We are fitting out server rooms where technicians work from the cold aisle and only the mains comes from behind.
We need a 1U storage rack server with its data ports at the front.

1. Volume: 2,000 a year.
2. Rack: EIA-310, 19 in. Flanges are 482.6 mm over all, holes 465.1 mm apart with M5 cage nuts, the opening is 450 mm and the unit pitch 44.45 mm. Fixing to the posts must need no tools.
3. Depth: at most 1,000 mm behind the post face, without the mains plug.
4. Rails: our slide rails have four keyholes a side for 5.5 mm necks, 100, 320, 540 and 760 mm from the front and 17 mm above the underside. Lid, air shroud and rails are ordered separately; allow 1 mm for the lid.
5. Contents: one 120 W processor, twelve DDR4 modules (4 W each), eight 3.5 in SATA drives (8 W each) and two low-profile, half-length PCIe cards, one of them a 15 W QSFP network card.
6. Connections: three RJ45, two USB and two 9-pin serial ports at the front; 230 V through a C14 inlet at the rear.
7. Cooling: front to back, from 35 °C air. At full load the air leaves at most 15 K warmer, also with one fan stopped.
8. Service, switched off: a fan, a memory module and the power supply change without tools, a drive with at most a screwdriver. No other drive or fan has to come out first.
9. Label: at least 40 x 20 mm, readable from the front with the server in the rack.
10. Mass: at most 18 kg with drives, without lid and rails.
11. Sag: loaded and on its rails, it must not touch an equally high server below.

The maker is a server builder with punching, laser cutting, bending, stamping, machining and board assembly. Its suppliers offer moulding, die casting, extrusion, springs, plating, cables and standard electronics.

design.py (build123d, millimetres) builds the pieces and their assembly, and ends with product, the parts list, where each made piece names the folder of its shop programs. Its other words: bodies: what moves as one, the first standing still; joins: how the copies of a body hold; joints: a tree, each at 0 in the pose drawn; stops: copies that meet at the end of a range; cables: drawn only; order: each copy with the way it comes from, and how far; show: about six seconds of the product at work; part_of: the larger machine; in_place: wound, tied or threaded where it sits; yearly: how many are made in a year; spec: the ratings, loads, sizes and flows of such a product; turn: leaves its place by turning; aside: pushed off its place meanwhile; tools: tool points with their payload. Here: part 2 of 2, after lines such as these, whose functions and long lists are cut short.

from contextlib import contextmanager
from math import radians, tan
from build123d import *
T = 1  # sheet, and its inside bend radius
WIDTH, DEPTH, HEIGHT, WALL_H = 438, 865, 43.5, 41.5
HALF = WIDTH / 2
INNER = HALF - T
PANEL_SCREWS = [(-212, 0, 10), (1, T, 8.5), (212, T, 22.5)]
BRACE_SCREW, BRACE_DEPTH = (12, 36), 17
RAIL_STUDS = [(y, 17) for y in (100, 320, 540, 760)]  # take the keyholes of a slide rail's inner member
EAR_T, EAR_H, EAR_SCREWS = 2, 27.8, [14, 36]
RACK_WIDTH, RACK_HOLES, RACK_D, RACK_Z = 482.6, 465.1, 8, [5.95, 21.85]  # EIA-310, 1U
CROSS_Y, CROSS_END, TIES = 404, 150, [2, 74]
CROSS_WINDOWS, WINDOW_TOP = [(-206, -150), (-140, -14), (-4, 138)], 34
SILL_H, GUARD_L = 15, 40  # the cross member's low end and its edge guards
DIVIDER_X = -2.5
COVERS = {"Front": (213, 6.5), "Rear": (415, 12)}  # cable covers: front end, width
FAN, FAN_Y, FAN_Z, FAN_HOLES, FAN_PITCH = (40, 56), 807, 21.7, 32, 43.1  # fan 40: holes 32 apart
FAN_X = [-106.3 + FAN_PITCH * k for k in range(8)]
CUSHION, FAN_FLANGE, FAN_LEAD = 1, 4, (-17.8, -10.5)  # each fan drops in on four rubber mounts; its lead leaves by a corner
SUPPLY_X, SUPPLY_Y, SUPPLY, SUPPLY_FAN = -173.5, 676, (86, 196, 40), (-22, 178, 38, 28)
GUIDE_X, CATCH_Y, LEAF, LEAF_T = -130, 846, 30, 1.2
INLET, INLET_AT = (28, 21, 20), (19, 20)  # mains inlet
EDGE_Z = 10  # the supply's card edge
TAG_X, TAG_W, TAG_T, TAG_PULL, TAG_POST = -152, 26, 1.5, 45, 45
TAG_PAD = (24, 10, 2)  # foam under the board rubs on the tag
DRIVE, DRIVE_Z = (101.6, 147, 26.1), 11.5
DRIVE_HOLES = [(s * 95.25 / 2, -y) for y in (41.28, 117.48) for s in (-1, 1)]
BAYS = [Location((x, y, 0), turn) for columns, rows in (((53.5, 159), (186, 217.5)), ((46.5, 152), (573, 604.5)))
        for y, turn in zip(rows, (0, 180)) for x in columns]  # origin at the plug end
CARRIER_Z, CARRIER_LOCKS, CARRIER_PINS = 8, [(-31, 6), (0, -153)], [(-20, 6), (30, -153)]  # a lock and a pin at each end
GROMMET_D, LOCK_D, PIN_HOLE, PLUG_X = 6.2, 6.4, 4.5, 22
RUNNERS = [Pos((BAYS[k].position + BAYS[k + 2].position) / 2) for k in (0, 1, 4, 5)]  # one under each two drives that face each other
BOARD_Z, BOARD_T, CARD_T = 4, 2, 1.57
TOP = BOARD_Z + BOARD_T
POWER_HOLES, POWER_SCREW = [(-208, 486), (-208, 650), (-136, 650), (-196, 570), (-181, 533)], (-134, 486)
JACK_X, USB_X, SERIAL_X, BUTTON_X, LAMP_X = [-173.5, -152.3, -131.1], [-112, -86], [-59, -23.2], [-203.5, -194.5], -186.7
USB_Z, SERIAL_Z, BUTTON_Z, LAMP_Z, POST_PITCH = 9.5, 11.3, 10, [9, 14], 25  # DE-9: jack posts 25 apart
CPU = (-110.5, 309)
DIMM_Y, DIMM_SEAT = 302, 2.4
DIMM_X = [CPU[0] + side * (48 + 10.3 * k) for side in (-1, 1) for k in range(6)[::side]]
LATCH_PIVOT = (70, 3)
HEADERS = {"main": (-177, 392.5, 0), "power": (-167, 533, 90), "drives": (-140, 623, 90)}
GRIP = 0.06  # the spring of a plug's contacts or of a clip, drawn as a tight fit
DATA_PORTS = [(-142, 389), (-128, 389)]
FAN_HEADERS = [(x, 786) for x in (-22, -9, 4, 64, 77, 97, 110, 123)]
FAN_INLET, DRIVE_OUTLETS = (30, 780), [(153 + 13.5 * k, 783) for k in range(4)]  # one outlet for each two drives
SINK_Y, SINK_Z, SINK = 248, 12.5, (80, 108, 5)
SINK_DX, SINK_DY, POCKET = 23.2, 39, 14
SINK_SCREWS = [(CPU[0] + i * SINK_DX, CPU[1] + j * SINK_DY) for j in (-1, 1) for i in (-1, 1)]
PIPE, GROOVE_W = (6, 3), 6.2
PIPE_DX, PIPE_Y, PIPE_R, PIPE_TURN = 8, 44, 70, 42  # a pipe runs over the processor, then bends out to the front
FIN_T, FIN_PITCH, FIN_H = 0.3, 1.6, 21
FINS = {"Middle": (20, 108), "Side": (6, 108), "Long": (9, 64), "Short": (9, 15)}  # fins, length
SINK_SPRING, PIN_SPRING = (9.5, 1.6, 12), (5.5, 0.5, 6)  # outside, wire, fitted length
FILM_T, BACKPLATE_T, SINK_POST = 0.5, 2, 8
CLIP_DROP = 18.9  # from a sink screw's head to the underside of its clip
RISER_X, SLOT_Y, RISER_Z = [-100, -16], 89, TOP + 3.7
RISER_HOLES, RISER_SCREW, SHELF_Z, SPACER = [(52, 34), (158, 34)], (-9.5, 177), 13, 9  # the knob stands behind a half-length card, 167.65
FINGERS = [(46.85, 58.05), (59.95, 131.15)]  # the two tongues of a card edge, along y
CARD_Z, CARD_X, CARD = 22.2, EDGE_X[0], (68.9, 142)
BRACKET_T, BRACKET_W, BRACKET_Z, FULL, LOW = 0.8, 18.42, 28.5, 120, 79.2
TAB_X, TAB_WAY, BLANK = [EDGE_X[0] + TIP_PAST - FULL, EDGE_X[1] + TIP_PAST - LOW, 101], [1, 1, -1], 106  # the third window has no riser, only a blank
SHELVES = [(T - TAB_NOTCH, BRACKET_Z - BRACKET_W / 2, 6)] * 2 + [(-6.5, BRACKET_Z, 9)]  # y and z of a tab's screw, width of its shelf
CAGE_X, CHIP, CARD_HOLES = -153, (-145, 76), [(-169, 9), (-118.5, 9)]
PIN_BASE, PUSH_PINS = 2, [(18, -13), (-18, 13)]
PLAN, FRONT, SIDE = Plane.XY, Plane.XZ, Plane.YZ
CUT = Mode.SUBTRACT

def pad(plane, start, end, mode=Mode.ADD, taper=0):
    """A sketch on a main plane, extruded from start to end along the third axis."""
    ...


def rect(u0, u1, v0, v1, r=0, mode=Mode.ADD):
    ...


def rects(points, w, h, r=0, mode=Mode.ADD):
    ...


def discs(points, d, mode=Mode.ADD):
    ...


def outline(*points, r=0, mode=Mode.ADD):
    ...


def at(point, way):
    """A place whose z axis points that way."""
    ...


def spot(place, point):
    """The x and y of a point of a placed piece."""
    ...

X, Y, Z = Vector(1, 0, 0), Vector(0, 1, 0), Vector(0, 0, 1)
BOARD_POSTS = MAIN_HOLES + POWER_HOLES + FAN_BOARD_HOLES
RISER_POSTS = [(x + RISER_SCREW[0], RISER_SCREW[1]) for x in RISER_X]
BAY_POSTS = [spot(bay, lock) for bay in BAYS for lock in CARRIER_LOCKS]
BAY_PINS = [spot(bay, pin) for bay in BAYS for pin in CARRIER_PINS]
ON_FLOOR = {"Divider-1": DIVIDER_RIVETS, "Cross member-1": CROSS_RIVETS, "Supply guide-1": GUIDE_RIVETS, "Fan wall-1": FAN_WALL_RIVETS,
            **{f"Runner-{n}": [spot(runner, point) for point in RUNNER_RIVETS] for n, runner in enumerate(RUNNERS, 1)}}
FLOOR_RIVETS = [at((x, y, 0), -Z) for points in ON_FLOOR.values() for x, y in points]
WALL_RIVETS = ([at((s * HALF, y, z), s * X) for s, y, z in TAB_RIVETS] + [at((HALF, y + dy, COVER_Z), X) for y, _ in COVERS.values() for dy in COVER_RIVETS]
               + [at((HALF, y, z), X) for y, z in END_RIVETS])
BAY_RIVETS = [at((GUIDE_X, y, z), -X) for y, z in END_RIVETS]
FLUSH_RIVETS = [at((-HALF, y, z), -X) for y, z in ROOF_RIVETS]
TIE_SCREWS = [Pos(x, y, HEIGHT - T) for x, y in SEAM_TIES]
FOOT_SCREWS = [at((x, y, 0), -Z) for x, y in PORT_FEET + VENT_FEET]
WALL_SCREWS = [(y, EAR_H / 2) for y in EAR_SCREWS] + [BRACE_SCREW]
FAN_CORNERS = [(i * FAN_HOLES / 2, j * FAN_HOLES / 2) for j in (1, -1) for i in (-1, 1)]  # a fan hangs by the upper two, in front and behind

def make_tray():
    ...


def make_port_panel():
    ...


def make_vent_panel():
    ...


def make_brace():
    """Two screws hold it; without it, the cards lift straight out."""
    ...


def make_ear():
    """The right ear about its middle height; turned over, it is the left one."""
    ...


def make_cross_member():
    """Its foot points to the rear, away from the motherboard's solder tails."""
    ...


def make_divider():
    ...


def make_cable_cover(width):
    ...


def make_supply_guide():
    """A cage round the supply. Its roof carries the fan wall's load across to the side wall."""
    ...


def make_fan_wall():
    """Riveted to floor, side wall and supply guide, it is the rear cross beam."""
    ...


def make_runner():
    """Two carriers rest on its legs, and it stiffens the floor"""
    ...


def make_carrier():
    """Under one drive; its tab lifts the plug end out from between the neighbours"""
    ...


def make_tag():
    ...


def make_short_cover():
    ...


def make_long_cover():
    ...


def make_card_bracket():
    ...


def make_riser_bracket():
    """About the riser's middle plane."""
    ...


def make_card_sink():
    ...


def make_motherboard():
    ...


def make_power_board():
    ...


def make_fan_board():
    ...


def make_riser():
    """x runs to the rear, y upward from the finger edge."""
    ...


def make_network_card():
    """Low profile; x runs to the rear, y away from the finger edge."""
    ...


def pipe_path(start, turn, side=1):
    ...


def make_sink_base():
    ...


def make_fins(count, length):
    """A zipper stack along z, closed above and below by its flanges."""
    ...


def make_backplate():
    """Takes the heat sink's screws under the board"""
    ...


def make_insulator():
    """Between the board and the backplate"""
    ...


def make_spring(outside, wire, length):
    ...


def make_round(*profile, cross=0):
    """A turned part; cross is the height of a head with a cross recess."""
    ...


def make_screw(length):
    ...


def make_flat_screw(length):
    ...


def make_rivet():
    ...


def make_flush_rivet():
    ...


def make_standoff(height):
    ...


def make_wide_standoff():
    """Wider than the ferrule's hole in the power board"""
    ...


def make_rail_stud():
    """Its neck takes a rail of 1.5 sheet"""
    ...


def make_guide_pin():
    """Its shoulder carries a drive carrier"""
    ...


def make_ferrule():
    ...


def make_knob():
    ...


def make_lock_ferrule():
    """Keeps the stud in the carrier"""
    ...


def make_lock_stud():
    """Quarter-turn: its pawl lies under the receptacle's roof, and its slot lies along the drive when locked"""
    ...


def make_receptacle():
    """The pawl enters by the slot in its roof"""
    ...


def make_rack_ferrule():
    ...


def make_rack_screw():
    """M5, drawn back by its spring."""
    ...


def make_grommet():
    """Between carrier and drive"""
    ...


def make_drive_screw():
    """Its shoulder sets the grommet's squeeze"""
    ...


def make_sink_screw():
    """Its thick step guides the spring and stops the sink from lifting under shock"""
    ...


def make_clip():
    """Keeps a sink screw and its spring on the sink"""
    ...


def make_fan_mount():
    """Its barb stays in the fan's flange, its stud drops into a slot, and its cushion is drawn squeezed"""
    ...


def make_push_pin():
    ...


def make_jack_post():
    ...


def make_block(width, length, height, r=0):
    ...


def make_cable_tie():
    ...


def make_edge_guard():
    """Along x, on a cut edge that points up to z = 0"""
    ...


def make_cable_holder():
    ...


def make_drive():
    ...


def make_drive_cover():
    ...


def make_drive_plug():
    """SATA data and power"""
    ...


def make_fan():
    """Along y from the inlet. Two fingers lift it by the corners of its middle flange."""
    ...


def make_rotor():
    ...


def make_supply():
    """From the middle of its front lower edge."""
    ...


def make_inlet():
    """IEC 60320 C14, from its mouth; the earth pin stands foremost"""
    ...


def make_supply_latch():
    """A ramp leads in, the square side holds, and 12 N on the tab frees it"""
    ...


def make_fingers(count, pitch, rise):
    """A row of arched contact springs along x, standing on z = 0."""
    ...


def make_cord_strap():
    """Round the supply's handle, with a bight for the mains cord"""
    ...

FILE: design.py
# ---------------------------------------------------------------- bought: on the boards
def make_processor():
    """Under the heat sink; the grease on its lid has no thickness"""
    with BuildPart() as processor:
        with pad(PLAN, 0, 1.2):
            Rectangle(55, 55)
        with pad(PLAN, 1.2, 3):
            RectangleRounded(48, 48, 2)
    return processor.part

def make_socket():
    """Land grid"""
    with BuildPart() as socket:
        with pad(PLAN, 0, 4.7):
            RectangleRounded(61, 61, 2)
        with pad(PLAN, 3.5, 4.7, CUT):
            Rectangle(55.1, 55.1)
    return socket.part


def make_heat_pipe():
    """The right one; turned over, it is the left."""
    with BuildPart() as pipe:
        with BuildSketch(FRONT.offset(2 - SINK[1])), Locations((PIPE_DX, 0)):
            SlotOverall(*PIPE)
        sweep(path=pipe_path(SINK[1] - 2, PIPE_TURN))
    return pipe.part


def make_memory():
    """DDR4: 133.35 x 31.25."""
    with BuildPart() as module:
        with pad(SIDE, -0.7, 0.7):
            rect(-133.35 / 2, 133.35 / 2, 0, 31.25)
            rects([(s * 133.35 / 2, 16.1) for s in (-1, 1)], 4.2, 3, mode=CUT)
            rects([(5.6, 0)], 1.5, 7.7, mode=CUT)
        with pad(SIDE, -1.8, 1.8):
            rects([(s * (11 + 11.8 * k), z) for s in (-1, 1) for k in range(5) for z in (11.5, 24)], 9.5, 11)
            rects([(0, 15)], 9, 13)
    return module.part


def make_memory_slot():
    with BuildPart() as slot:
        with pad(SIDE, -3.2, 3.2):
            rect(-72, 72, 0, 6)
            rects([(s * 66.5, 8) for s in (-1, 1)], 5, 16)
        with pad(SIDE, -0.75, 0.75, CUT):
            rect(-66.75, 4.9, DIMM_SEAT, 20)
            rect(6.3, 66.75, DIMM_SEAT, 20)
        with pad(SIDE, -1.6, 1.6, CUT):
            rects([(s * 71, 11) for s in (-1, 1)], 8.4, 21)
        with pad(SIDE, -3.2, 3.2):
            discs([(s * LATCH_PIVOT[0], LATCH_PIVOT[1]) for s in (-1, 1)], 1.5)
    return slot.part


def make_memory_latch():
    """About its pivot; the nose lies in the module's notch."""
    notch = DIMM_SEAT + 16.1 - LATCH_PIVOT[1]
    with BuildPart() as latch:
        with pad(SIDE, -1.5, 1.5):
            Circle(2)
            rect(-2, 2, 0, notch + 2)
            rect(-5, 0, notch - 1.4, notch + 1)
            Circle(0.8, mode=CUT)
        with pad(SIDE, -3, 3):
            rect(-2, 3.5, notch + 1, notch + 6, 1)
            rects([(3.5, notch + 3.5)], 1.2, 1, mode=CUT)
    return latch.part


def make_card_slot():
    """PCIe x16, along y: 164 contacts at 1 mm for a 1.57 card."""
    with BuildPart() as slot:
        with pad(PLAN, 0, 11.2):
            Rectangle(7.5, 89)
        with pad(PLAN, 3.7, 11.2, CUT):
            for start, end in FINGERS:
                rect(-0.85, 0.85, start - SLOT_Y - 0.05, end - SLOT_Y + 0.05)
        with pad(SIDE, 3.2, 3.75, CUT):
            rects([(4 * k, 7.5) for k in range(-10, 11)], 2.6, 5)
    return slot.part


def make_supply_slot():
    z = EDGE_Z - TOP
    with BuildPart() as slot:
        with pad(FRONT, -15, 0):
            rect(-35, 35, 0, 2 * z)
        with pad(FRONT, -10.5, 0, CUT):
            rects([(0, z)], 64.4, 1.8)
        with pad(FRONT, 0, -1.5, CUT, taper=45):
            rects([(0, z)], 67.6, 5)
    return slot.part


def make_jack():
    """RJ45, latch up: 11.9 x 6.8 with latch slots of 6.3 and 4.06."""
    with BuildPart() as jack:
        with pad(FRONT, 0, 21.3):
            rect(-8, 8, 0, 13)
        with pad(FRONT, 0, 9, CUT):
            rect(-5.95, 5.95, 1.5, 8.3)
            rect(-3.15, 3.15, 8.3, 9.9)
            rect(-2.03, 2.03, 9.9, 11.6)
        with pad(FRONT, 2.4, 11.2, CUT):
            rect(-3.15, 3.15, 5.5, 11.6)
        with pad(FRONT, 0, 0.5, CUT):
            rects([(s * 5.7, 11) for s in (-1, 1)], 3, 2)
    return jack.part


def make_usb():
    """Type A: 12.5 x 5.1."""
    z = USB_Z - TOP
    with BuildPart() as usb:
        with pad(FRONT, 0, 14):
            rects([(0, z)], 13.2, 5.8, 0.5)
        with pad(FRONT, 3, 14):
            rect(-6, 6, 0, 1)
        with pad(FRONT, 0, 9, CUT):
            rects([(0, z)], 12.5, 5.1)
            rects([(0, z + 1.1)], 11.1, 1.8, mode=CUT)
    return usb.part


def make_serial_port():
    """DE-9, male."""
    z = SERIAL_Z - TOP
    with BuildPart() as port:
        with pad(FRONT, T, 2):
            rects([(0, z)], 30.8, 12.5, 1)
        with pad(FRONT, 2, 13):
            rect(-15.4, 15.4, 0, z + 6)
        with pad(FRONT, -5, T):
            outline((-8.9, z + 4.5), (-7.4, z - 4.5), (7.4, z - 4.5), (8.9, z + 4.5), r=2.6)
            outline((-8.5, z + 4.1), (-7.1, z - 4.1), (7.1, z - 4.1), (8.5, z + 4.1), r=2.3, mode=CUT)
        with pad(FRONT, -4, T):
            discs([(2.77 * (k - 2), z + 1.42) for k in range(5)] + [(2.77 * (k - 1.5), z - 1.42) for k in range(4)], 1)
        with pad(FRONT, T, 7, CUT):
            discs([(s * POST_PITCH / 2, z) for s in (-1, 1)], 2.84)
    return port.part


def make_switch():
    with BuildPart() as switch:
        with pad(FRONT, 2.5, 9):
            rect(-3.6, 3.6, 0, 7.5)
        with pad(FRONT, 2.5, 5.5, CUT):
            discs([(0, BUTTON_Z - TOP)], 4.6)
    return switch.part


def make_lamp_holder():
    with BuildPart() as holder:
        with pad(FRONT, 2.5, 10):
            rect(-2.5, 2.5, 0, 11)
        with pad(FRONT, 2.5, 4, CUT):
            discs([(0, z - TOP) for z in LAMP_Z], 3)
    return holder.part


def make_cage():
    """QSFP: 18.65 x 8.8 inside, with latch flaps, stop and connector."""
    stop = 38.4
    with BuildPart() as cage:
        with pad(FRONT, 0, stop + 10.65):
            rect(-9.575, 9.575, 0, 9.3)
        with pad(FRONT, 0, stop + 10.4, CUT):
            rect(-9.325, 9.325, 0.25, 9.05)
        with pad(FRONT, stop, stop + 0.25):
            rect(-5, 5, 7.65, 9.05)
        with pad(FRONT, stop - 2.9, stop + 9.9):
            rect(-9.1, 9.1, 0, 5.35)
        with pad(FRONT, stop - 2.9, stop + 3.6, CUT):
            rects([(0, 3.5)], 16.6, 1.2)
        with pad(PLAN, 3.5, 6):
            for s in (-1, 1):
                outline((s * 9.4, stop - 32.3), (s * 9.4, stop - 29.9), (s * 8.6, stop - 29.9))
    return cage.part


def make_header(width, depth=9.6):
    with BuildPart() as header:
        with pad(PLAN, 0, 12.8):
            Rectangle(width, depth)
        with pad(PLAN, 3, 12.8, CUT):
            Rectangle(width - 2, depth - 2)
    return header.part


def make_plug(width, depth=9.6):
    with BuildPart() as plug:
        with pad(PLAN, 3, 12.8):
            Rectangle(width - 2, depth - 2 + GRIP)
        with pad(PLAN, 12.8, 20):
            Rectangle(width, depth)
    return plug.part


# ---------------------------------------------------------------- places
def on(points, z):
    return [Pos(x, y, z) for x, y in points]


def upright(x, y, z):
    """A flat piece standing along the chassis: its x to the rear, its y up."""
    return Plane((x, y, z), x_dir=Y, z_dir=X).location


def facing(x, y, way):
    """A slot bracket behind the front panel."""
    return Plane((x, y, BRACKET_Z), x_dir=way, z_dir=-Y).location


def fins_at(kind, centres, y):
    return [upright(CPU[0] + x - FINS[kind][0] * FIN_PITCH / 2, y, FIN_Z) for x in centres]


FIN_Z, CARD_TOP = SINK_Z + SINK[2], CARD_Z + CARD_T
CARD_SINK_Z = CARD_TOP + 2.5
BACKPLATE_Z = BOARD_Z - FILM_T - BACKPLATE_T
PIN_POINTS = [(CHIP[0] + x, CHIP[1] + y) for x, y in PUSH_PINS]
EARS = [Pos(0, 0, EAR_H / 2) * Rot(0, turn, 0) for turn in (180, 0)]
THUMBS = [at((s * RACK_HOLES / 2, 0, RACK_Z[1]), -Y) for s in (-1, 1)]

LOCKS = on(BAY_POSTS, CARRIER_Z + T)
CAPTIVE = on(RISER_POSTS, SHELF_Z + T) + on([POWER_SCREW], TOP)
MOUNTS = [bay * Pos(x, y, CARRIER_Z) for bay in BAYS for x, y in DRIVE_HOLES]
SLOTS = on([(x, DIMM_Y) for x in DIMM_X], TOP)
LIGHT = [1, 3, 5, 6, 8, 10]  # one slot of each channel has light latches
LATCHES = [[slot * Rot(0, 0, turn) * Pos(0, *LATCH_PIVOT) for turn in (180, 0)] for slot in SLOTS]
HEADER_AT = {name: Location((x, y, TOP), turn) for name, (x, y, turn) in HEADERS.items()}
SUPPLY_AT = Pos(SUPPLY_X, SUPPLY_Y, T)
FANS = [Pos(x, FAN_Y, FAN_Z) for x in FAN_X]
FAN_MOUNTS = [fan * at((dx, y, dz), way) for fan in FANS for y, way in ((0, -Y), (FAN[1], Y)) for dx, dz in FAN_CORNERS[:2]]
CAGE_AT = Pos(CAGE_X, T, CARD_TOP)
RISER_SCREWS = [at((x - CARD_T / 2, y, z), -X) for x in RISER_X for y, z in RISER_HOLES]
SIDE_SCREWS = [at((s * (HALF + EAR_T), y, z), s * X) for s in (-1, 1) for y, z in WALL_SCREWS[:2]]
BRACE_SCREWS = [at((s * (HALF + T), *BRACE_SCREW), s * X) for s in (-1, 1)]
GUARDS = [Location((CROSS_WINDOWS[0][1] - GUARD_L / 2, CROSS_Y + T / 2, WINDOW_TOP), (180, 0, 0)), Pos(INNER - 3 - GUARD_L / 2, CROSS_Y + T / 2, SILL_H)]
BUMPERS = [(CPU[0] + s * 74, DIMM_Y) for s in (-1, 1)] + [(x, SLOT_Y) for x in RISER_X]  # under the sockets that a hand presses into
TAB_SCREWS = [at((x + s * BRACKET_T, y, z), s * X) for x, s, (y, z, _) in zip(TAB_X, TAB_WAY, SHELVES)]

if __name__ == "__main__":
    def copies(piece, places):
        return [place * piece for place in places]

    latch = make_memory_latch()
    assembly = Compound(children=[
        Location() * make_tray(),  # Tray-1
        Location() * make_port_panel(),  # Port panel-1
        Location() * make_vent_panel(),  # Vent panel-1
        Location() * make_brace(),  # Brace-1
        Location() * make_cross_member(),  # Cross member-1
        Location() * make_divider(),  # Divider-1
        Location() * make_supply_guide(),  # Supply guide-1
        Location() * make_fan_wall(),  # Fan wall-1
        *copies(make_runner(), RUNNERS),  # Runner
        Pos(INNER, COVERS["Front"][0]) * make_cable_cover(COVERS["Front"][1]),  # Front cable cover-1
        Pos(INNER, COVERS["Rear"][0]) * make_cable_cover(COVERS["Rear"][1]),  # Rear cable cover-1
        *copies(make_ear(), EARS),  # Ear
        *copies(make_rack_ferrule(), THUMBS),  # Rack ferrule
        *copies(make_rack_screw(), THUMBS),  # Rack thumbscrew
        Pos(TAG_X, 0, T) * make_tag(),  # Tag-1
        *copies(make_rivet(), FLOOR_RIVETS + WALL_RIVETS + BAY_RIVETS),  # Rivet
        *copies(make_flush_rivet(), FLUSH_RIVETS),  # Flush rivet
        *copies(make_rail_stud(), [at((s * HALF, y, z), s * X) for s in (-1, 1) for y, z in RAIL_STUDS]),  # Rail stud
        Pos(*POWER_SCREW) * make_wide_standoff(),  # Wide standoff-1
        *copies(make_standoff(BOARD_Z), on(BOARD_POSTS, 0)),  # Board standoff
        *copies(make_standoff(SHELF_Z), on(RISER_POSTS, 0)),  # Riser standoff
        *copies(make_receptacle(), on(BAY_POSTS, 0)),  # Lock receptacle
        *copies(make_lock_ferrule(), LOCKS),  # Lock ferrule
        *copies(make_lock_stud(), LOCKS),  # Lock stud
        *copies(make_standoff(SINK_POST), on(SINK_SCREWS, BACKPLATE_Z)),  # Sink standoff
        *copies(make_guide_pin(), on(BAY_PINS, 0)),  # Guide pin
        *copies(make_screw(5), on(BOARD_POSTS, TOP)),  # Board screw
        *copies(make_screw(5), RISER_SCREWS),  # Riser screw
        *copies(make_screw(5), SIDE_SCREWS),  # Side screw
        *copies(make_screw(4), BRACE_SCREWS),  # Brace screw
        *copies(make_screw(4), on(CARD_HOLES, CARD_TOP)),  # Card screw
        *copies(make_screw(4), TAB_SCREWS),  # Tab screw
        *copies(make_flat_screw(4), [at(screw, -Y) for screw in PANEL_SCREWS] + TIE_SCREWS),  # Panel screw
        *copies(make_flat_screw(3), FOOT_SCREWS),  # Foot screw
        *copies(make_ferrule(), CAPTIVE),  # Ferrule
        *copies(make_knob(), CAPTIVE),  # Captive screw
        *copies(make_carrier(), [bay * Pos(0, 0, CARRIER_Z) for bay in BAYS]),  # Carrier
        *copies(make_grommet(), MOUNTS),  # Grommet
        *copies(make_drive_screw(), [mount * at((0, 0, -2.5), -Z) for mount in MOUNTS]),  # Drive screw
        *copies(make_drive(), [bay * Pos(0, 0, DRIVE_Z) for bay in BAYS]),  # Drive
        *copies(make_drive_cover(), [bay * Pos(0, 0, DRIVE_Z + DRIVE[2] - 2) for bay in BAYS]),  # Drive cover
        *copies(make_drive_plug(), [bay * Pos(PLUG_X, 0, DRIVE_Z + 3.5) for bay in BAYS]),  # Drive plug
        *copies(make_fan(), FANS),  # Fan
        *copies(make_rotor(), [at((x, FAN_Y, FAN_Z), Y) for x in FAN_X]),  # Fan rotor
        *copies(make_fan_mount(), FAN_MOUNTS),  # Fan mount
        SUPPLY_AT * make_supply(),  # Supply-1
        SUPPLY_AT * Pos(INLET_AT[0], SUPPLY[1], INLET_AT[1]) * make_inlet(),  # Supply inlet-1
        SUPPLY_AT * make_supply_latch(),  # Supply latch-1
        SUPPLY_AT * Pos(*SUPPLY_FAN[:2], 1) * make_block(*SUPPLY_FAN[2:], 38.5, 2),  # Supply fan-1
        SUPPLY_AT * Pos(20, SUPPLY[1] - 19, SUPPLY[2]) * make_fingers(6, 6, 0.7),  # Earth spring-1
        SUPPLY_AT * Pos(0, SUPPLY[1], 13) * make_cord_strap(),  # Cord strap-1
        Pos(0, 0, BOARD_Z) * make_power_board(),  # Power board-1
        Pos(SUPPLY_X, SUPPLY_Y - 0.5, TOP) * make_supply_slot(),  # Supply slot-1
        Pos(0, 0, BOARD_Z) * make_fan_board(),  # Fan board-1
        Pos(0, 0, BOARD_Z) * make_motherboard(),  # Motherboard-1
        *copies(make_round((0, -3), (4.2, -3), (5, 0), (0, 0)), on(BUMPERS, BOARD_Z)),  # Bumper
        Pos(TAG_X, TAG_POST - 15, BOARD_Z - TAG_PAD[2]) * make_block(*TAG_PAD),  # Tag pad-1
        Pos(*CPU, BOARD_Z - FILM_T) * make_insulator(),  # Insulator-1
        Pos(*CPU, BACKPLATE_Z) * make_backplate(),  # Backplate-1
        Pos(*CPU, TOP) * make_socket(),  # Processor socket-1
        Pos(*CPU, SINK_Z - 3) * make_processor(),  # Processor-1
        Pos(CPU[0], SINK_Y, SINK_Z) * make_sink_base(),  # Sink base-1
        *copies(make_heat_pipe(), [Pos(CPU[0], SINK_Y, FIN_Z - PIPE[1] / 2) * Rot(0, turn, 0) for turn in (180, 0)]),  # Heat pipe
        *copies(make_fins(*FINS["Middle"]), fins_at("Middle", [0], SINK_Y)),  # Middle fins
        *copies(make_fins(*FINS["Side"]), fins_at("Side", [-35.2, 35.2], SINK_Y)),  # Side fins
        *copies(make_fins(*FINS["Long"]), fins_at("Long", [-SINK_DX, SINK_DX], CPU[1] - SINK_DY + POCKET / 2)),  # Long fins
        *copies(make_fins(*FINS["Short"]), fins_at("Short", [-SINK_DX, SINK_DX], SINK_Y)),  # Short fins
        *copies(make_spring(*SINK_SPRING), on(SINK_SCREWS, FIN_Z)),  # Sink spring
        *copies(make_sink_screw(), on(SINK_SCREWS, FIN_Z + SINK_SPRING[2])),  # Sink screw
        *copies(make_clip(), on(SINK_SCREWS, FIN_Z + SINK_SPRING[2] - CLIP_DROP)),  # Sink clip
        *copies(make_memory_slot(), SLOTS),  # Memory slot
        *copies(latch, [end for k in LIGHT for end in LATCHES[k]]),  # Light latch
        *copies(latch, [end for k in range(12) if k not in LIGHT for end in LATCHES[k]]),  # Dark latch
        *copies(make_memory(), [slot * Pos(0, 0, DIMM_SEAT) for slot in SLOTS]),  # Memory module
        *copies(make_jack(), on([(x, 0) for x in JACK_X], TOP)),  # Network jack
        *copies(make_usb(), on([(x, 0) for x in USB_X], TOP)),  # USB socket
        *copies(make_serial_port(), on([(x, 0) for x in SERIAL_X], TOP)),  # Serial port
        *copies(make_jack_post(), [at((x + s * POST_PITCH / 2, 0, SERIAL_Z), -Y) for x in SERIAL_X for s in (-1, 1)]),  # Jack post
        *copies(make_switch(), on([(x, 0) for x in BUTTON_X], TOP)),  # Switch
        *copies(make_round((0, -5), (2.25, -5), (2.25, 0.7), (1.8, 1.2), (0, 1.2)), [at((x, 0, BUTTON_Z), -Y) for x in BUTTON_X]),  # Button
        Pos(LAMP_X, 0, TOP) * make_lamp_holder(),  # Lamp holder-1
        *copies(make_round((0, -4), (1.5, -4), (1.5, -0.2), (0.8, 0.6), (0, 0.8)), [at((LAMP_X, 0, z), -Y) for z in LAMP_Z]),  # Lamp
        *copies(make_header(51.6), [HEADER_AT["main"], HEADER_AT["power"]]),  # Power header
        *copies(make_plug(51.6), [HEADER_AT["main"], HEADER_AT["power"]]),  # Power plug
        HEADER_AT["drives"] * make_header(34.8),  # Drive header-1
        HEADER_AT["drives"] * make_plug(34.8),  # Harness plug-1
        *copies(make_header(12, 12), on(DATA_PORTS, TOP)),  # Data socket
        *copies(make_plug(12, 12), on(DATA_PORTS, TOP)),  # Data plug
        *copies(make_card_slot(), on([(x, SLOT_Y) for x in RISER_X], TOP)),  # Riser slot
        *copies(make_card_slot(), [Pos(x - CARD_T / 2, SLOT_Y, CARD_Z + CARD_T / 2) * Rot(0, -90, 0) for x in RISER_X]),  # Card slot
        *copies(make_riser(), [upright(x - CARD_T / 2, 0, RISER_Z) for x in RISER_X]),  # Riser
        *copies(make_riser_bracket(), [Pos(x, 0) for x in RISER_X]),  # Riser bracket
        *copies(make_standoff(SPACER), [at((x + CARD_T / 2 + SPACER, y, z), -X) for x in RISER_X for y, z in RISER_HOLES]),  # Riser spacer
        Location((CARD_X, 0, CARD_Z), 90) * make_network_card(),  # Network card-1
        CAGE_AT * make_cage(),  # Module cage-1
        CAGE_AT * Pos(0, -2.5, 9.3) * make_fingers(6, 3, 0.35),  # Cage spring-1
        Pos(*CHIP, CARD_TOP) * make_block(21, 21, 2.5),  # Network chip-1
        Pos(*CHIP, CARD_SINK_Z) * make_card_sink(),  # Card sink-1
        *copies(make_spring(*PIN_SPRING), on(PIN_POINTS, CARD_SINK_Z + PIN_BASE)),  # Pin spring
        *copies(make_push_pin(), on(PIN_POINTS, CARD_SINK_Z + PIN_BASE + PIN_SPRING[2])),  # Push pin
        facing(TAB_X[0], T, X) * make_card_bracket(),  # Card bracket-1
        facing(TAB_X[1], T, X) * make_short_cover(),  # Short slot cover-1
        facing(TAB_X[2], 2 * T, -X) * make_long_cover(),  # Long slot cover-1
        *copies(make_cable_tie(), on([(x, CROSS_Y) for x in TIES], 0)),  # Cable tie
        *copies(make_cable_holder(), on([(-67, 787), (-54, 787)], T)),  # Cable holder
        *copies(make_edge_guard(), GUARDS),  # Edge guard
    ])


# ---------------------------------------------------------------- product
STEEL = {"material": "galvanised steel DX51D", "finish": "zinc steel"}
SHEET = ["Tray", "Port panel", "Vent panel", "Brace", "Cross member", "Divider", "Supply guide", "Fan wall", "Front cable cover", "Rear cable cover",
         "Runner", "Ear", "Carrier", "Riser bracket", "Short slot cover", "Long slot cover"]
MADE = {name: STEEL for name in SHEET} | {
    "Card bracket": {"material": "steel DC01", "finish": "nickel"},
    "Tag": {"material": "PC V0", "finish": "black plastic"},
    "Insulator": {"material": "PC V0", "finish": "black plastic"},
    "Backplate": STEEL,
    "Sink base": {"material": "copper", "finish": "nickel"},
    "Card sink": {"material": "aluminium 6063-T6", "finish": "black anodised aluminium"},
    "Network card": {"material": "FR4", "finish": "#14704f plastic"},
    **{f"{kind} fins": {"material": "aluminium 1050-H14", "finish": "nickel"} for kind in FINS},
    **{name: {"material": "spring steel", "finish": "steel"} for name in ("Sink spring", "Pin spring")},
    **{name: {"material": "FR4", "finish": "#c0281e plastic"} for name in ("Motherboard", "Power board", "Fan board", "Riser")},
}


def bought(name, finish, material="steel", grams=None, **more):
    return {"bought": name, "finish": finish, "material": material, **({"grams": grams} if grams else {}), **more}


def thread(male, d, pitch, start, end, x=0, y=0):
    return {"male": male, "d": d, "pitch": pitch, "from": [x, y, start], "to": [x, y, end]}


BLACK, WHITE, PLASTIC = "black plastic", "#eeeadc plastic", "PBT-GF30 V0"
DRIVE_UNIT, FAN_UNIT = "hard drive 3.5 in SATA 8 W", "fan 40 x 56 12 V 12 W 28 CFM 800 Pa"
SUPPLY_UNIT, SLOT_UNIT = "power supply 86 x 196 x 40, 230 V to 12 V 800 W, fused, with fan, earthing fingers and sprung latch", "DDR4 socket, 288 contacts, with two latches"
LOCK_UNIT, CAGE_UNIT = "captive quarter-turn stud with slot, spring and detent", "QSFP cage with solder legs, EMI fingers and connector"
CAPTIVE_UNIT, THUMB_UNIT, SWITCH_UNIT = "captive panel screw M3, knurled shank", "captive panel thumbscrew M5 with spring", "tactile switch, right angle"
BOUGHT = {
    "Rack ferrule": bought(THUMB_UNIT, "nickel"),
    "Rack thumbscrew": bought(THUMB_UNIT, "nickel", threads=[thread(True, 5, 0.8, 8, -2)], hosted=True),
    "Rivet": bought("countersunk chassis rivet 3, head 4.6, as set in a hole of 3.2, grip 2", "zinc steel", set=True),
    "Flush rivet": bought("countersunk chassis rivet 3, head 4.6, as set in two countersinks, grip 2", "zinc steel", set=True),
    "Rail stud": bought("self-clinching keyhole stud 5.5, head 8.5", "zinc steel"),
    "Wide standoff": bought("self-clinching standoff M3, 8 across, 4 high", "zinc steel", threads=[thread(False, 3, 0.5, BOARD_Z, 0)]),
    "Board standoff": {"bought": f"STANDOFF M3x{BOARD_Z}"},
    "Riser standoff": {"bought": f"STANDOFF M3x{SHELF_Z}"},
    "Lock receptacle": bought("self-clinching quarter-turn receptacle", "zinc steel"),
    "Lock ferrule": bought(LOCK_UNIT, "zinc steel"),
    "Lock stud": bought(LOCK_UNIT, "blackened steel"),
    "Sink standoff": {"bought": f"STANDOFF M3x{SINK_POST}"},
    "Riser spacer": {"bought": f"STANDOFF M3x{SPACER}"},
    "Guide pin": bought("self-clinching guide pin 4 x 18 with shoulder", "zinc steel"),
    **{name: {"bought": "ISO7045 M3x5"} for name in ("Board screw", "Riser screw", "Side screw")},
    **{name: {"bought": "ISO7045 M3x4", "finish": "blackened steel"} for name in ("Card screw", "Tab screw")},
    "Brace screw": {"bought": "ISO7045 M3x4"},
    "Fan mount": bought("push-in anti-vibration fan mount 7 x 8", "black rubber", "silicone"),
    **{name: bought(f"countersunk chassis screw M3x{length}, head 4.6, with locking patch", "nickel", threads=[thread(True, 3, 0.5, -0.8, -length)])
       for name, length in (("Panel screw", 4), ("Foot screw", 3))},
    "Ferrule": bought(CAPTIVE_UNIT, "zinc steel"),
    "Captive screw": bought(CAPTIVE_UNIT, "#7ad321 plastic", threads=[thread(True, 3, 0.5, -1, -5)]),
    "Grommet": bought("damping grommet 9 x 7, squeezed to 6", "black rubber", "rubber"),
    "Drive screw": bought("shoulder screw 6-32 with locking patch", "zinc steel", threads=[thread(True, 3.5, 0.794, -6, -9.5)]),

    "Drive": bought(DRIVE_UNIT, "black paint", "aluminium", 640, threads=[thread(False, 3.5, 0.794, 0, 5, *hole) for hole in DRIVE_HOLES]),
    "Drive cover": bought(DRIVE_UNIT, "#b4b0a6 paint", "stainless steel", 60),
    "Drive plug": bought("SATA cable plug, 7 + 15 contacts", BLACK, PLASTIC),
    "Fan": bought(FAN_UNIT, BLACK, PLASTIC, 70),
    "Fan rotor": bought(FAN_UNIT, BLACK, PLASTIC, 20),
    "Supply": bought(SUPPLY_UNIT, "zinc steel", "steel", 850, inside=BLACK),
    "Supply latch": bought(SUPPLY_UNIT, "#c0281e plastic", "stainless spring steel 301", 5, flexible=True),
    "Earth spring": bought(SUPPLY_UNIT, "steel", "stainless spring steel 301", flexible=True),
    "Cord strap": bought("hook-and-loop cord strap 12", BLACK, "PA6", flexible=True),
    "Supply inlet": bought(SUPPLY_UNIT, BLACK, PLASTIC, 10),
    "Supply fan": bought(SUPPLY_UNIT, BLACK, PLASTIC, 45),
    "Supply slot": bought("card edge power connector, 50 contacts", WHITE, PLASTIC),
    "Processor socket": bought("land grid socket", BLACK, PLASTIC, 25),
    "Processor": bought("processor, 48 cores, 120 W", "nickel", "copper", 60),
    "Heat pipe": bought("heat pipe 5 x 113, bent, flattened to 3", "copper", "copper", 7),
    "Sink screw": bought("shoulder screw M3, 4 x 20, grooved", "blackened steel", threads=[thread(True, 3, 0.5, -20, -24.5)]),
    "Sink clip": {"bought": "DIN6799 3.2"},
    "Memory slot": bought(SLOT_UNIT, BLACK, PLASTIC),
    "Light latch": bought(SLOT_UNIT, "#e6d7a0 plastic", PLASTIC),
    "Dark latch": bought(SLOT_UNIT, BLACK, PLASTIC),
    "Memory module": bought("DDR4 DIMM 4 W", "#2c5a34 plastic", "FR4", 18),
    "Network jack": bought("RJ45 jack with magnetics", BLACK, PLASTIC),
    "USB socket": bought("USB A socket", "nickel", "steel", 2, inside=BLACK),
    "Serial port": bought("DE-9 plug, right angle", "#2a2622 plastic", PLASTIC, 7, threads=[
        {"male": False, "d": 2.84, "pitch": 0.635, "from": [s * POST_PITCH / 2, T, SERIAL_Z - TOP], "to": [s * POST_PITCH / 2, 7, SERIAL_Z - TOP]} for s in (-1, 1)]),
    "Jack post": bought("jack post 4-40", "nickel", "brass", threads=[thread(True, 2.84, 0.635, 0, -5)]),
    "Switch": bought(SWITCH_UNIT, BLACK, PLASTIC),
    "Button": bought(SWITCH_UNIT, "#4a4038 plastic", PLASTIC),
    "Lamp holder": bought("two-level LED indicator 3 mm", BLACK, PLASTIC),
    "Lamp": bought("two-level LED indicator 3 mm", "#2f7a2c plastic", "PC"),
    "Power header": bought("power header 2 x 12 at 4.2", WHITE, PLASTIC),
    "Power plug": bought("power plug 2 x 12 at 4.2", WHITE, PLASTIC),
    "Drive header": bought("power header 2 x 8 at 4.2", WHITE, PLASTIC),
    "Harness plug": bought("power plug 2 x 8 at 4.2", BLACK, PLASTIC),
    "Data socket": bought("mini-SAS HD socket", BLACK, PLASTIC),
    "Data plug": bought("mini-SAS HD cable plug", BLACK, PLASTIC),
    "Riser slot": bought("PCIe x16 connector", BLACK, PLASTIC),
    "Card slot": bought("PCIe x16 connector, surface mount", "#2e2e32 plastic", PLASTIC),
    "Module cage": bought(CAGE_UNIT, "nickel", "nickel silver", 9, inside=BLACK),
    "Cage spring": bought(CAGE_UNIT, "nickel", "phosphor bronze", flexible=True),
    "Network chip": bought("network controller 10 W", BLACK, "FR4", 3),
    "Push pin": bought("push pin 3", BLACK, "PA6", flexible=True),
    "Cable tie": bought("cable tie 4.8", WHITE, "PA6", flexible=True),
    "Cable holder": bought("self-adhesive twist-lock cable holder", WHITE, "PA6"),
    "Edge guard": bought("clip-on edge guard for 1 mm sheet", BLACK, "PA6", flexible=True),
    "Bumper": {"bought": "FOOT 10x3"},
    "Tag pad": bought("self-adhesive foam pad 24 x 10 x 2", "black rubber", "foam"),
}


def some(piece, last, first=1):
    return [f"{piece}-{k}" for k in range(first, last + 1)]


def put(names, way, travel=50):
    return {"put": [names] if isinstance(names, str) else names, "from": list(way), "travel": travel}


def group(name, *steps):
    return {"group": name, "steps": [{"put": [steps[0]]}, *steps[1:]]}


def joint(name, kind, moves, point, axis, on="frame", **more):
    return {"name": name, "type": kind, "on": on, "moves": moves, "at": list(point), "axis": list(axis), **more}


def cable(d, colour, *stations):
    """A lead through points, each with its direction and, off the frame, its body."""
    return {"d": d, "finish": f"{colour} plastic", "through": [[body[0] if body else "frame", list(point), list(way)] for point, way, *body in stations]}


def latches(k):
    """The front and rear latch of memory slot k."""
    kind, row = ("Light", LIGHT) if k in LIGHT else ("Dark", [i for i in range(12) if i not in LIGHT])
    return some(f"{kind} latch", 2 * row.index(k) + 2, 2 * row.index(k) + 1)


def rivets_from(way):
    return [f"Rivet-{n}" for n, place in enumerate(FLOOR_RIVETS + WALL_RIVETS + BAY_RIVETS, 1) if place.z_axis.direction.dot(way) > 0.9]


def of_bay(piece, n, count=4):
    return some(piece, count * n, count * (n - 1) + 1)


PLUG_TOP, YELLOW, BLUE, RED = TOP + 20, "#f0c020", "#58b4e6", "#c0281e"
LANE_Y = [RUNNERS[n].position.Y for n in (0, 2)]  # the leads run here, between the carriers' tongues


def main_lead(column, row):
    """12 V, return, standby or a signal, from the power board to the motherboard."""
    (x0, y0, _), (x1, y1, _) = HEADERS["main"], HEADERS["power"]
    along, across = 4.2 * (column - 5.5), 4.2 * (row - 0.5)
    return cable(2.2, YELLOW if column < 5 else "black",
                 ((x0 + along, y0 - across, PLUG_TOP), Z), ((x0 + along, y0 + 7, 30 + across / 2), Y), ((x0 + along * 0.9, CROSS_Y + 8, 27 + across / 2), Y),
                 ((-191 + along / 2, 465, 27 + across / 2), Y), ((-191 + along / 2, y1 - along - 14, 36 + across / 2), (0.5, 1, 0.3)), ((x1 + across, y1 - along, PLUG_TOP), -Z))


def on_plug(k, across, way):
    """Where a lead stands on the plug of drive k."""
    return (*spot(BAYS[k], (PLUG_X + across, 6)), DRIVE_Z + 9.5), way, f"drive {k + 1}"


def to_drive(k, across, side, z):
    """From the right wall along one side of the lane between two rows, and off it only at the plug of drive k."""
    end, y = on_plug(k, across, -Z), LANE_Y[k // 4] + 1.2 * side
    return [((204, y, z), -X), ((end[0][0] + 9, y, z), -X), end]


def data_lead(k):
    x, y = DATA_PORTS[k // 4]
    z, front = 27 + 2.4 * (k % 4), CROSS_Y - 3 - 2.6 * (k // 4 ^ 1)
    lane = [((212.4, 380, z - 4), -Y), ((212.4, LANE_Y[0] + 10, z - 4), -Y)] if k < 4 else [((210, 410, z - 4), Y), ((210, LANE_Y[1] - 8, z - 4), Y)]
    return cable(2.2, BLUE, ((x - 3.6 + 2.4 * (k % 4), y, PLUG_TOP), Z), ((x + 25, front, z + 5), X), ((TIES[0], front, z + 3), X), ((TIES[1], front, z), X),
                 ((125, front - 4, z + 5), X), ((190, front - 4, z), X), *lane, *to_drive(k, -10, 1, z - 4))


def drive_lead(k, wire):
    """12 V, two returns and 5 V, 18 AWG: a fused trunk runs along the right wall to one drive, and on to the one that faces it.
    Power contact 11 is left open, so that the drives start in turn."""
    half, column, colour, across, z = k // 4, k % 2, (YELLOW, "black", "black", RED)[wire], 2 + 3 * wire, 17.2 + 2.1 * wire
    if k % 4 > 1:
        return cable(2, colour, on_plug(k - 2, across + 1, Z), ((BAYS[k].position.X, LANE_Y[half] + 2 * (wire - 1.5), 33), (-1, 0.3, 0)), on_plug(k, across, -Z))
    x, (outlet_x, outlet_y) = 216.8 - 2.1 * column - 6 * half, DRIVE_OUTLETS[3 - 2 * half - column]
    outlet = (outlet_x + (2.1 if wire < 2 else -2.1), outlet_y + (2.75 if colour == "black" else -2.75), TOP + 13)
    return cable(2, colour, (outlet, Z), ((x, 766, z), -Y), ((x, LANE_Y[half] + 9, z), -Y), *to_drive(k, across - 1, -1, z + 6))


def fan_lead(k, wire):
    (x, y), start, z = FAN_HEADERS[k], FAN_X[k] + FAN_LEAD[0] + 1.3 * (wire % 2 - 0.5), FAN_Z + FAN_LEAD[1] + 1.3 * (wire // 2 - 0.5)
    return cable(1.3, ("black", RED, YELLOW, "#2050c0")[wire], ((start, FAN_Y + FAN_FLANGE, z), -Y, f"fan {k + 1}"), ((start, FAN_Y - 4, z), -Y),
                 (((start + x) / 2, FAN_Y - 11 - wire, 12 + 1.3 * wire), (x - start, -8, 4)), ((x + 2.54 * (wire - 1.5), y, TOP + 9), -Z))


def sleeve(k):
    """Eight wires, 16 AWG, from the power board to the fan board."""
    x, y, _ = HEADERS["drives"]
    return cable(8, "black", ((x, y + 16 * (k - 0.5), PLUG_TOP), Z), ((-123, 668, 36 - 8 * k), (0.3, 1, 0)), ((-116, 750, 36 - 8 * k), (0.2, 1, 0)),
                 ((-78, 793, 36 - 8 * k), X), ((0, 790, 36 - 8 * k), X), ((FAN_INLET[0] + 16 * (0.5 - k), FAN_INLET[1], TOP + 13), -Z))


BAY_NUMBERS, FAN_NUMBERS, SLOT_NUMBERS, ENDS = range(1, 9), range(1, 9), range(1, 13), ("front", "rear")
FIN_STACKS = ["Middle fins-1"] + [f"{kind} fins-{n}" for kind in ("Side", "Long", "Short") for n in (1, 2)]
FRONT_PARTS = some("Network jack", 3) + some("USB socket", 2) + some("Serial port", 2)
ON_MAIN = ["Processor socket-1", "Power header-1"] + some("Data socket", 2) + some("Riser slot", 2) + FRONT_PARTS
RIVETED = ([host for host, points in ON_FLOOR.items() for _ in points] + ["Cross member-1"] * 3 + ["Front cable cover-1"] * 2 + ["Rear cable cover-1"] * 2
           + (["Fan wall-1"] * 2 + ["Tray-1"] * 2) * 2)
SUPPLY_PARTS = ["Supply-1", "Supply fan-1", "Supply inlet-1", "Earth spring-1"]
LATCH_OPEN, CATCH_BACK = 25, 4

product = {
    "name": "1U storage rack server",  # in use a lid and an air shroud close the duct, and slide rails with a catch carry it by its studs; they are left off
    "yearly": 2000,
    "part_of": "19 in rack",
    "pieces": {name: {"folder": name.lower().replace(" ", "_"), **kind} for name, kind in MADE.items()} | BOUGHT,
    "bodies": {
        "frame": ["Tray-1"],
        "tag": ["Tag-1"],
        "supply": SUPPLY_PARTS + ["Cord strap-1"],
        "supply latch": ["Supply latch-1"],
        **{f"thumbscrew {n}": [f"Rack thumbscrew-{n}"] for n in (1, 2)},
        **{f"button {n}": [f"Button-{n}"] for n in (1, 2)},
        **{f"fan {n}": [f"Fan-{n}"] + of_bay("Fan mount", n) for n in FAN_NUMBERS},
        **{f"rotor {n}": [f"Fan rotor-{n}"] for n in FAN_NUMBERS},
        **{f"drive {n}": [f"{piece}-{n}" for piece in ("Carrier", "Drive", "Drive cover", "Drive plug")]
           + of_bay("Lock ferrule", n, 2) + of_bay("Grommet", n) + of_bay("Drive screw", n) for n in BAY_NUMBERS},
        **{f"lock {n}": [f"Lock stud-{n}"] for n in range(1, 17)},
        **{f"module {n}": [f"Memory module-{n}"] for n in SLOT_NUMBERS},
        **{f"{end} latch {n}": [name] for n in SLOT_NUMBERS for end, name in zip(ENDS, latches(n - 1))},
    },
    "joins": [
        *[[name, "Tray-1", "press"] for name in some("Board standoff", len(BOARD_POSTS)) + some("Riser standoff", 2) + some("Lock receptacle", 16) + some("Guide pin", 16)
          + some("Rail stud", 8) + ["Wide standoff-1"]],
        *[[name, "Backplate-1", "press"] for name in some("Sink standoff", 4)],
        *[[f"Riser spacer-{n}", f"Riser bracket-{(n + 1) // 2}", "press"] for n in range(1, 5)],
        *[[f"Rack ferrule-{n}", f"Ear-{n}", "press"] for n in (1, 2)],
        *[[f"Ferrule-{n}", host, "press"] for n, host in enumerate(some("Riser bracket", 2) + ["Power board-1"], 1)],
        *[[name, f"Carrier-{n}", "press"] for n in BAY_NUMBERS for name in of_bay("Lock ferrule", n, 2)],
        *[[f"Rivet-{n}", host, "stake"] for n, host in enumerate(RIVETED, 1)],
        *[[name, "Supply guide-1", "stake"] for name in some("Flush rivet", 4)],
        *[[name, f"Fan-{n}", "snap"] for n in FAN_NUMBERS for name in of_bay("Fan mount", n)],
        ["Cord strap-1", "Supply-1", "tie"],
        *[[name, "Motherboard-1", "solder"] for name in ON_MAIN + some("Memory slot", 12) + some("Switch", 2) + ["Lamp holder-1"]],
        *[[name, "Power board-1", "solder"] for name in ("Supply slot-1", "Power header-2", "Drive header-1")],
        *[[name, "Network card-1", "solder"] for name in ("Module cage-1", "Network chip-1")],
        *[[f"Card slot-{n}", f"Riser-{n}", "solder"] for n in (1, 2)],
        *[[name, "Sink base-1", "solder"] for name in FIN_STACKS + some("Heat pipe", 2)],
        ["Insulator-1", "Backplate-1", "glue"], ["Insulator-1", "Motherboard-1", "glue"],  # self-adhesive on both faces
        *[[name, "Tray-1", "glue"] for name in some("Cable holder", 2)],
        *[[name, "Motherboard-1", "glue"] for name in some("Bumper", 4) + ["Tag pad-1"]],
        *[[name, "Cross member-1", "clamp"] for name in some("Edge guard", 2)],
        *[[name, "Cross member-1", "tie"] for name in some("Cable tie", 2)],  # a strap with a ratchet
        *[[name, "Network card-1", "snap"] for name in some("Push pin", 2)],
        *[[f"{plug}-{n}", f"{socket}-{n}", "press"] for plug, socket, count in  # held by their contacts and a latch
          (("Power plug", "Power header", 2), ("Harness plug", "Drive header", 1), ("Data plug", "Data socket", 2), ("Drive plug", "Drive", 8)) for n in range(1, count + 1)],
    ],
    "joints": [
        joint("tag", "slide", "tag", (TAG_X, 0, 2), -Y, range=[0, TAG_PULL], holds_by=["Tag pad-1", "Tag-1"]),
        joint("supply", "slide", "supply", (SUPPLY_X, SUPPLY_Y, 21), Y, range=[0, 210], comes_out=True, after={"supply latch": CATCH_BACK}),
        joint("supply latch", "hinge", "supply latch", (GUIDE_X - 0.9, CATCH_Y - LEAF, 21), Z, "supply", range=[0, CATCH_BACK], flexes="Supply latch-1"),
        *[joint(f"thumbscrew {n}", "turn-slide", f"thumbscrew {n}", place.position, Y, range=[0, 8]) for n, place in enumerate(THUMBS, 1)],
        *[joint(f"button {n}", "slide", f"button {n}", (x, 0, BUTTON_Z), Y, range=[0, 0.5]) for n, x in enumerate(BUTTON_X, 1)],
        *[joint(f"fan {n}", "slide", f"fan {n}", fan.position, Z, range=[0, 45], comes_out=True, holds_by=[f"Fan mount-{4 * n - 3}", "Fan wall-1"]) for n, fan in enumerate(FANS, 1)],
        *[joint(f"rotor {n}", "hinge", f"rotor {n}", fan.position, Y, f"fan {n}") for n, fan in enumerate(FANS, 1)],
        *[joint(f"drive {n}", "slide", f"drive {n}", bay.position, Z, range=[0, 45], comes_out=True, holds_by="hand", after={f"lock {k}": 90 for k in (2 * n - 1, 2 * n)}) for n, bay in enumerate(BAYS, 1)],
        *[joint(f"lock {n}", "hinge", f"lock {n}", place.position, Z, f"drive {(n + 1) // 2}", range=[0, 90], holds_by=[f"Lock stud-{n}", f"Lock ferrule-{n}"]) for n, place in enumerate(LOCKS, 1)],
        *[joint(f"{end} latch {n}", "hinge", f"{end} latch {n}", place.position, axis, range=[0, LATCH_OPEN], holds_by=[name, f"Memory slot-{n}"])
          for n in SLOT_NUMBERS for end, name, place, axis in zip(ENDS, latches(n - 1), LATCHES[n - 1], (X, -X))],
        *[joint(f"module {n}", "slide", f"module {n}", slot.position, Z, range=[0, 40], comes_out=True, holds_by="hand", after={f"{end} latch {n}": LATCH_OPEN for end in ENDS}) for n, slot in enumerate(SLOTS, 1)],
    ],
    "stops": [{"joint": "tag", "at": end, "between": ["Tag-1", "Board standoff-2"]} for end in (0, TAG_PULL)] + [{"joint": "supply", "at": 0, "between": ["Supply-1", "Supply guide-1"]}],
    "cables": [*[main_lead(column, row) for column in range(12) for row in (0, 1)], *map(data_lead, range(8)), *map(sleeve, (0, 1)),
               *[drive_lead(k, wire) for k in range(8) for wire in range(4)], *[fan_lead(k, wire) for k in range(8) for wire in range(4)]],
    "order": [
        {"put": ["Tray-1"]},
        put(some("Board standoff", len(BOARD_POSTS)) + some("Riser standoff", 2), -Z, 20),
        put(some("Guide pin", 16) + some("Lock receptacle", 16) + ["Wide standoff-1"], Z), put(some("Rail stud", 4), -X, 10), put(some("Rail stud", 8, 5), X, 10),
        put(some("Runner", 4), Z),
        put(["Divider-1", "Cross member-1", "Supply guide-1", "Front cable cover-1", "Rear cable cover-1"], Z), put("Fan wall-1", Z),
        put(rivets_from(-Z), -Z, 10), put(rivets_from(-X) + some("Flush rivet", 4), -X, 10), put(rivets_from(X), X, 10),
        {"put": ["Edge guard-1"], "path": [[0, 0, -6], [0, -30, 0], [0, 0, 30]]}, put("Edge guard-2", Z),
        put(some("Cable holder", 2) + ["Fan board-1", "Tag-1"], Z),
        *[step for n in FAN_NUMBERS for step in (
            {"group": f"fan {n}", "steps": [{"put": [f"Fan-{n}", f"Fan rotor-{n}"]}, put(of_bay("Fan mount", n)[:2], -Y, 10), put(of_bay("Fan mount", n)[2:], Y, 10)]},
            put(f"@fan {n}", Z))],
        group("power board", "Power board-1", put(["Supply slot-1", "Power header-2", "Drive header-1"], Z), put(["Ferrule-3", "Captive screw-3"], Z)),
        put("@power board", Z),
        group("backplate", "Backplate-1", put(some("Sink standoff", 4), -Z), put("Insulator-1", Z)),
        group("heat sink", "Sink base-1", put(some("Heat pipe", 2), Z), put(FIN_STACKS[:3], Z), put(FIN_STACKS[3:], Z),
              put(some("Sink spring", 4), Z), put(some("Sink screw", 4), Z), put(some("Sink clip", 4), -X, 8)),
        group("motherboard", "Motherboard-1", put(ON_MAIN, Z), put(some("Memory slot", 12) + some("Light latch", 12) + some("Dark latch", 12), Z),
              put(some("Switch", 2) + some("Button", 2) + ["Lamp holder-1"] + some("Lamp", 2), Z), put("@backplate", -Z), put(some("Bumper", 4) + ["Tag pad-1"], -Z)),
        put("@motherboard", Z),
        put(some("Board screw", len(BOARD_POSTS)), Z),
        put("Vent panel-1", -Y), put("Port panel-1", -Y), put(some("Panel screw", 3) + some("Jack post", 4), -Y, 10), put(some("Panel screw", 5, 4), Z, 10), put(some("Foot screw", 6), -Z, 10),
        put("Processor-1", Z), put("@heat sink", Z),
        put(some("Memory module", 12), Z) | {"aside": {name: [0, s * 3, 0] for k in range(12) for name, s in zip(latches(k), (-1, 1))}},
        group("network card", "Network card-1", put(["Module cage-1", "Cage spring-1", "Network chip-1"], Z), put("Card sink-1", Z), put(some("Pin spring", 2), Z),
              put(some("Push pin", 2), Z), put("Card bracket-1", -Y), put(some("Card screw", 2), Z)),
        *[step for n in (1, 2) for step in (
            group(f"riser bracket {n}", f"Riser bracket-{n}", put(some("Riser spacer", 2 * n, 2 * n - 1), X), put([f"Ferrule-{n}", f"Captive screw-{n}"], Z)),
            group(f"riser {n}", f"Riser-{n}", put(f"Card slot-{n}", -X), put(f"@riser bracket {n}", -Z), put(some("Riser screw", 2 * n, 2 * n - 1), -X),
                  *([put("@network card", -X)] if n == 1 else [])),
            put(f"@riser {n}", Z))],
        put("Short slot cover-1", Z),
        {"put": ["Long slot cover-1"], "turn": {"at": [DIVIDER_X - 2, -7, BRACKET_Z], "axis": [0, 0, 1], "angle": 7}, "path": [[6, 0.5, 0], [0, 16, 0], [0, 0, 30]]},
        put(some("Tab screw", 2), X, 10), put("Tab screw-3", -X, 10),
        *[step for n in (1, 2) for step in (group(f"ear {n}", f"Ear-{n}", put([f"Rack ferrule-{n}", f"Rack thumbscrew-{n}"], -Y)), put(f"@ear {n}", X * (2 * n - 3)))],
        put("Brace-1", Z), put(some("Side screw", 2) + ["Brace screw-1"], -X, 10), put(some("Side screw", 4, 3) + ["Brace screw-2"], X, 10),
        *[step for n in BAY_NUMBERS for step in (
            group(f"drive {n}", f"Carrier-{n}", put(of_bay("Lock ferrule", n, 2), Z), put(of_bay("Grommet", n), Z), put([f"Drive-{n}", f"Drive cover-{n}"], Z),
                  put(of_bay("Drive screw", n), -Z), put(f"Drive plug-{n}", Y if n % 4 in (1, 2) else -Y)),
            put(f"@drive {n}", Z))],
        # The studs are captive: they come with their ferrules and are only turned now
        *[put(f"Lock stud-{n}", Z) | {"turn": {"at": list(place.position), "axis": [0, 0, 1], "angle": 90}} for n, place in enumerate(LOCKS, 1)],
        put(some("Power plug", 2) + ["Harness plug-1"] + some("Data plug", 2), Z),
        {"put": some("Cable tie", 2), "in_place": "tied"},
        put(SUPPLY_PARTS + ["Supply latch-1"], Y, 210),
        {"put": ["Cord strap-1"], "in_place": "tied"},
    ],
    "show": [
        {"move": {"button 1": 0.5, "tag": 30}, "seconds": 0.5},
        {"light": True, "move": {"button 1": 0, "tag": 0, **{f"rotor {n}": 1080 for n in FAN_NUMBERS}}, "seconds": 1.5, "steady": True},
        {"light": False, "move": {"lock 3": 90, "lock 4": 90, "front latch 7": LATCH_OPEN, "rear latch 7": LATCH_OPEN, "supply latch": CATCH_BACK}, "seconds": 1},
        {"move": {"drive 2": 45, "module 7": 40, "fan 3": 45, "supply": 120}, "seconds": 1.5},
        {"move": {"drive 2": 0, "module 7": 0, "fan 3": 0, "supply": 0}, "seconds": 1.5},
    ],
    "spec": {
        "size": [RACK_WIDTH, None, HEIGHT], "grams": 15500, "volts": 230, "watts": 400,
        "mates": [["Ear-1", "rack 19 1U"], ["Drive-1", "drive 3.5"], ["Memory module-1", "DIMM"], ["Fan-1", "fan 40"], ["Fan wall-1", "fan 40 seat"], ["Supply inlet-1", "C14"],
                  ["Network jack-1", "RJ45 jack"], ["Module cage-1", "QSFP cage"], ["Network card-1", "PCIe card"], ["Card bracket-1", "PCIe bracket"]],
        "swap": {"pull": [0, -1, 0], "grip": "Rack thumbscrew-1", "release": "thumbscrew 1", "tools": False, "undo": some("Rack thumbscrew", 2)},
        "air": {"in": [0, -1, 0], "watts": 400, "rise": 15},
    },
}
